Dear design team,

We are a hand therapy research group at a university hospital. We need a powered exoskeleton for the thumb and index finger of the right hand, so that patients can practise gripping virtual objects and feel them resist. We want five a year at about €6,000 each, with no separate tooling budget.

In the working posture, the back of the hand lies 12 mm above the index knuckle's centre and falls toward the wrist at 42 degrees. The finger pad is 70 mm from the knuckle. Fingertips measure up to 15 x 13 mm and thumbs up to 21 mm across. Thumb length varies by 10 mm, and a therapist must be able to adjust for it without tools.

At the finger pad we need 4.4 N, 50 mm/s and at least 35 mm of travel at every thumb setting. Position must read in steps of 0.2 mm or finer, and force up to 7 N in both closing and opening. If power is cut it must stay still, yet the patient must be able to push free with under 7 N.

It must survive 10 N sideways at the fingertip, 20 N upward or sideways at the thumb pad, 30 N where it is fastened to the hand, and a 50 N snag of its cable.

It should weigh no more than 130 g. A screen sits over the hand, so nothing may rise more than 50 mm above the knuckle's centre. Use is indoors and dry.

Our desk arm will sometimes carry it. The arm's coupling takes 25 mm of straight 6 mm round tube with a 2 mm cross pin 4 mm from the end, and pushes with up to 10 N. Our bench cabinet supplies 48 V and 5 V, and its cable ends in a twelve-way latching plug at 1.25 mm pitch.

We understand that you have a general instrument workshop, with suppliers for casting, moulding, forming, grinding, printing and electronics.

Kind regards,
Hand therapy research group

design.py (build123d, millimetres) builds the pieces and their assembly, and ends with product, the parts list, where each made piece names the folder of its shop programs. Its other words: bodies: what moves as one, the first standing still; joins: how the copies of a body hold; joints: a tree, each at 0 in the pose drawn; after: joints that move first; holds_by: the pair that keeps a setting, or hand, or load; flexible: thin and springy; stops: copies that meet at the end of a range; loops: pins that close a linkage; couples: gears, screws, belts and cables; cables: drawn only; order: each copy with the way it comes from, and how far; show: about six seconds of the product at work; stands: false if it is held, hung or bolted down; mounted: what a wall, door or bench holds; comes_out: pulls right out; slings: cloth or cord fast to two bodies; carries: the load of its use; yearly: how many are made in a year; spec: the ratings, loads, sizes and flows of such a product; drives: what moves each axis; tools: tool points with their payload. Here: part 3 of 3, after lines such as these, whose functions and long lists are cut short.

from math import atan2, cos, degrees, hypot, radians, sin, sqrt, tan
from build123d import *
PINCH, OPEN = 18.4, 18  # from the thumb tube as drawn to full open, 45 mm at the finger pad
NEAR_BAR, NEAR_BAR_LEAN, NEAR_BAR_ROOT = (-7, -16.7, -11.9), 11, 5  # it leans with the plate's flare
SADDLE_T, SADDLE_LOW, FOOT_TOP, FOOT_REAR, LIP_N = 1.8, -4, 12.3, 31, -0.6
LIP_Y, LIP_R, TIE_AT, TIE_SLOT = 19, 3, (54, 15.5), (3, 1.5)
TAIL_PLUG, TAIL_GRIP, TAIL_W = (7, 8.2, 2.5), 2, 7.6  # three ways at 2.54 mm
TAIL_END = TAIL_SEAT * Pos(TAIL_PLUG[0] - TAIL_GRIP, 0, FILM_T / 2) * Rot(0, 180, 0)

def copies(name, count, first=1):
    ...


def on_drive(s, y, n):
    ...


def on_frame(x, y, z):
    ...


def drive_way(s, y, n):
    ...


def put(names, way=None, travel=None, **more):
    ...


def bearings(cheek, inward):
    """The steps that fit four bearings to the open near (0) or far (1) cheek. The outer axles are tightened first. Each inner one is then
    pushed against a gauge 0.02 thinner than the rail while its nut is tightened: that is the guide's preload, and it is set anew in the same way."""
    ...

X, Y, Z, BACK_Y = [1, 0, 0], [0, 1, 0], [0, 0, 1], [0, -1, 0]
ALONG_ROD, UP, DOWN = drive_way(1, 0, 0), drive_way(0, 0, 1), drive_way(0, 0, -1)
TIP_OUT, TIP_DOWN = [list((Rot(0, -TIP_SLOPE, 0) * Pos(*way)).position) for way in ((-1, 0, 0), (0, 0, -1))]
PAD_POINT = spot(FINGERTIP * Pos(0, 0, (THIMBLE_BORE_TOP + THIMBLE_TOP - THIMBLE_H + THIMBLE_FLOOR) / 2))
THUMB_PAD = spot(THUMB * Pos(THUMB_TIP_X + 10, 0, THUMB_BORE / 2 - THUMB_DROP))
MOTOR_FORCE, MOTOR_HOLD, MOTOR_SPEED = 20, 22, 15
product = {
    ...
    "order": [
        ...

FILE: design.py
        put("Clamp nut-1", Y, 8),
        put("Lug nut-1", BACK_Y, 8),
        put("Stem-1", BACK_Y, 30),
        put("Stem pin-1", DOWN, 15),
        *bearings(0, Y),
        put("Stop pin-1", Y, 10),
        {"group": "finger", "steps": [
            put("Far rail-1"), put(copies("Rail pin", 2), BACK_Y, 15), put("Finger beam-1", BACK_Y, 25), put(copies("Rail sleeve", 2), BACK_Y, 15),
            put("Near rail-1", BACK_Y, 15), put(copies("Rail screw", 2), BACK_Y, 20)]},
        {"group": "encoder", "steps": [put("Encoder board-1"), put("Encoder plug-1", UP, 5)]},
        {"group": "wrist board", "steps": [put("Wrist board-1"), put(["Encoder plug-2", "Motor plug-1", "Film plug-1", "Host socket-1"], Y, 5)]},
        {"group": "scale", "steps": [put("Scale carrier-1"), put("Magnetic scale-1", DOWN, 5)]},
        {"group": "clevis", "steps": [put("Rod clevis-1"), put("Drive link-1", UP, 8), put("Clevis pin-1", BACK_Y, 8)]},
        {"group": "drive", "steps": [
            put("Motor bracket-1"), put(["Motor-1", *copies("Motor stator", 2), "Drive rod-1"], BACK_Y, 10), put(copies("Motor screw", 3), Y, 10),
            put("@encoder", UP, 5), put(copies("Encoder screw", 2), UP, 8),
            put(copies("Board spacer", 2), Y, 5), put("@wrist board", Y, 8), put(copies("Board screw", 2), Y, 10),
            put("@clevis", DOWN, 8), put("Rod end block-1", ALONG_ROD, 20), put("@scale", UP, 8),
            put("@finger", drive_way(-1, 0, 0), 30), put("Link screw-1", BACK_Y, 15)]},
        put("@drive", Y, 35),
        put("Lug screw-1", Y, 25),
        {"group": "cheek", "steps": [put("Inner cheek-1"), *bearings(1, BACK_Y)]},
        put("@cheek", Y, 15),  # its front outer axle is run into the stop pin as it closes
        put(["Foot screw-1", "Bridge screw-1"], Y, 18),
        put(["Film sensor-1", "Film tail-1"], in_place="threaded"),
        put("Tail plug-1", path=[list(Plane(TAIL_END).x_dir * (TAIL_GRIP + 1)), [0, 20, 0]]),
        put("Cable tie-1", in_place="tied"),
        put("Sensor puck-1", TIP_OUT, 15),
        put("Preload spring-1", TIP_DOWN, 8),
        put("Spring cap-1", TIP_DOWN, 8),  # pressed straight onto the spring, and held until its epoxy has set
        {"group": "thimble", "steps": [put("Thimble-1"), put("Thimble nut-1", Y, 5)]},
        put("@thimble", TIP_OUT, 22),
        {"group": "wing", "steps": [put("Thimble wing-1"), put("Thimble bolt-1", BACK_Y, 30)]},
        put("@wing", BACK_Y, 30),
        {"group": "thumb", "steps": [
            put("Thumb block-1"), put(copies("Thumb insert", 4), Y, 8), put("Thumb tube-1", Y, 10), put(copies("Thumb screw", 4), Y, 10)]},
        put("@thumb", [-1, 0, 0], 50),
        put("Clamp jaw-1", BACK_Y, 10),
        {"group": "lever", "steps": [put("Clamp lever-1"), put("Clamp bolt-1", BACK_Y, 22), put("Clamp washer-1", Y, 20)]},
        put("@lever", BACK_Y, 22),
        put("Strap-1", in_place="threaded"),
    ],
    "show": [
        {"move": {"pinch": OPEN}, "seconds": 0.7}, {"move": {"pinch": -PINCH}, "seconds": 1.2}, {"move": {"pinch": OPEN}, "seconds": 1.2},
        {"move": {"pinch": -10}, "seconds": 0.9}, {"move": {"pinch": -4}, "seconds": 0.4}, {"move": {"pinch": -PINCH}, "seconds": 0.8}, {"move": {"pinch": 0}, "seconds": 0.8},
    ],
    # It is strapped to the hand, or hangs by its stem from a haptic arm
    "stands": False,
    "mounted": ["Frame-1"],
    "carries": [{"on": ["Thimble-1"], "newtons": 7}],
    "spec": {"size": [None, None, 85], "grams": 130, "volts": 48,
             "work": [{"drive": "rod", "by": "motor", "rated": MOTOR_FORCE, "out": "pinch", "travel": PINCH + OPEN, "newtons": 315}],
             "loads": [{"on": "Thimble-1", "newtons": 7, "way": TIP_DOWN, "at": PAD_POINT},
                       {"on": "Thimble-1", "newtons": 10, "way": Y, "at": PAD_POINT},  # the finger, spread sideways
                       {"on": "Frame-1", "newtons": 50, "way": UP, "at": on_drive(*TIE_AT, LIP_N)},  # a snag of the bench cable
                       *[{"on": "Thumb tube-1", "newtons": 20, "way": way, "at": THUMB_PAD} for way in (Z, Y)],
                       {"on": "Frame-1", "newtons": 30, "way": Y, "at": on_frame(*NEAR_BAR)}]},  # the strap, pulled snug
}
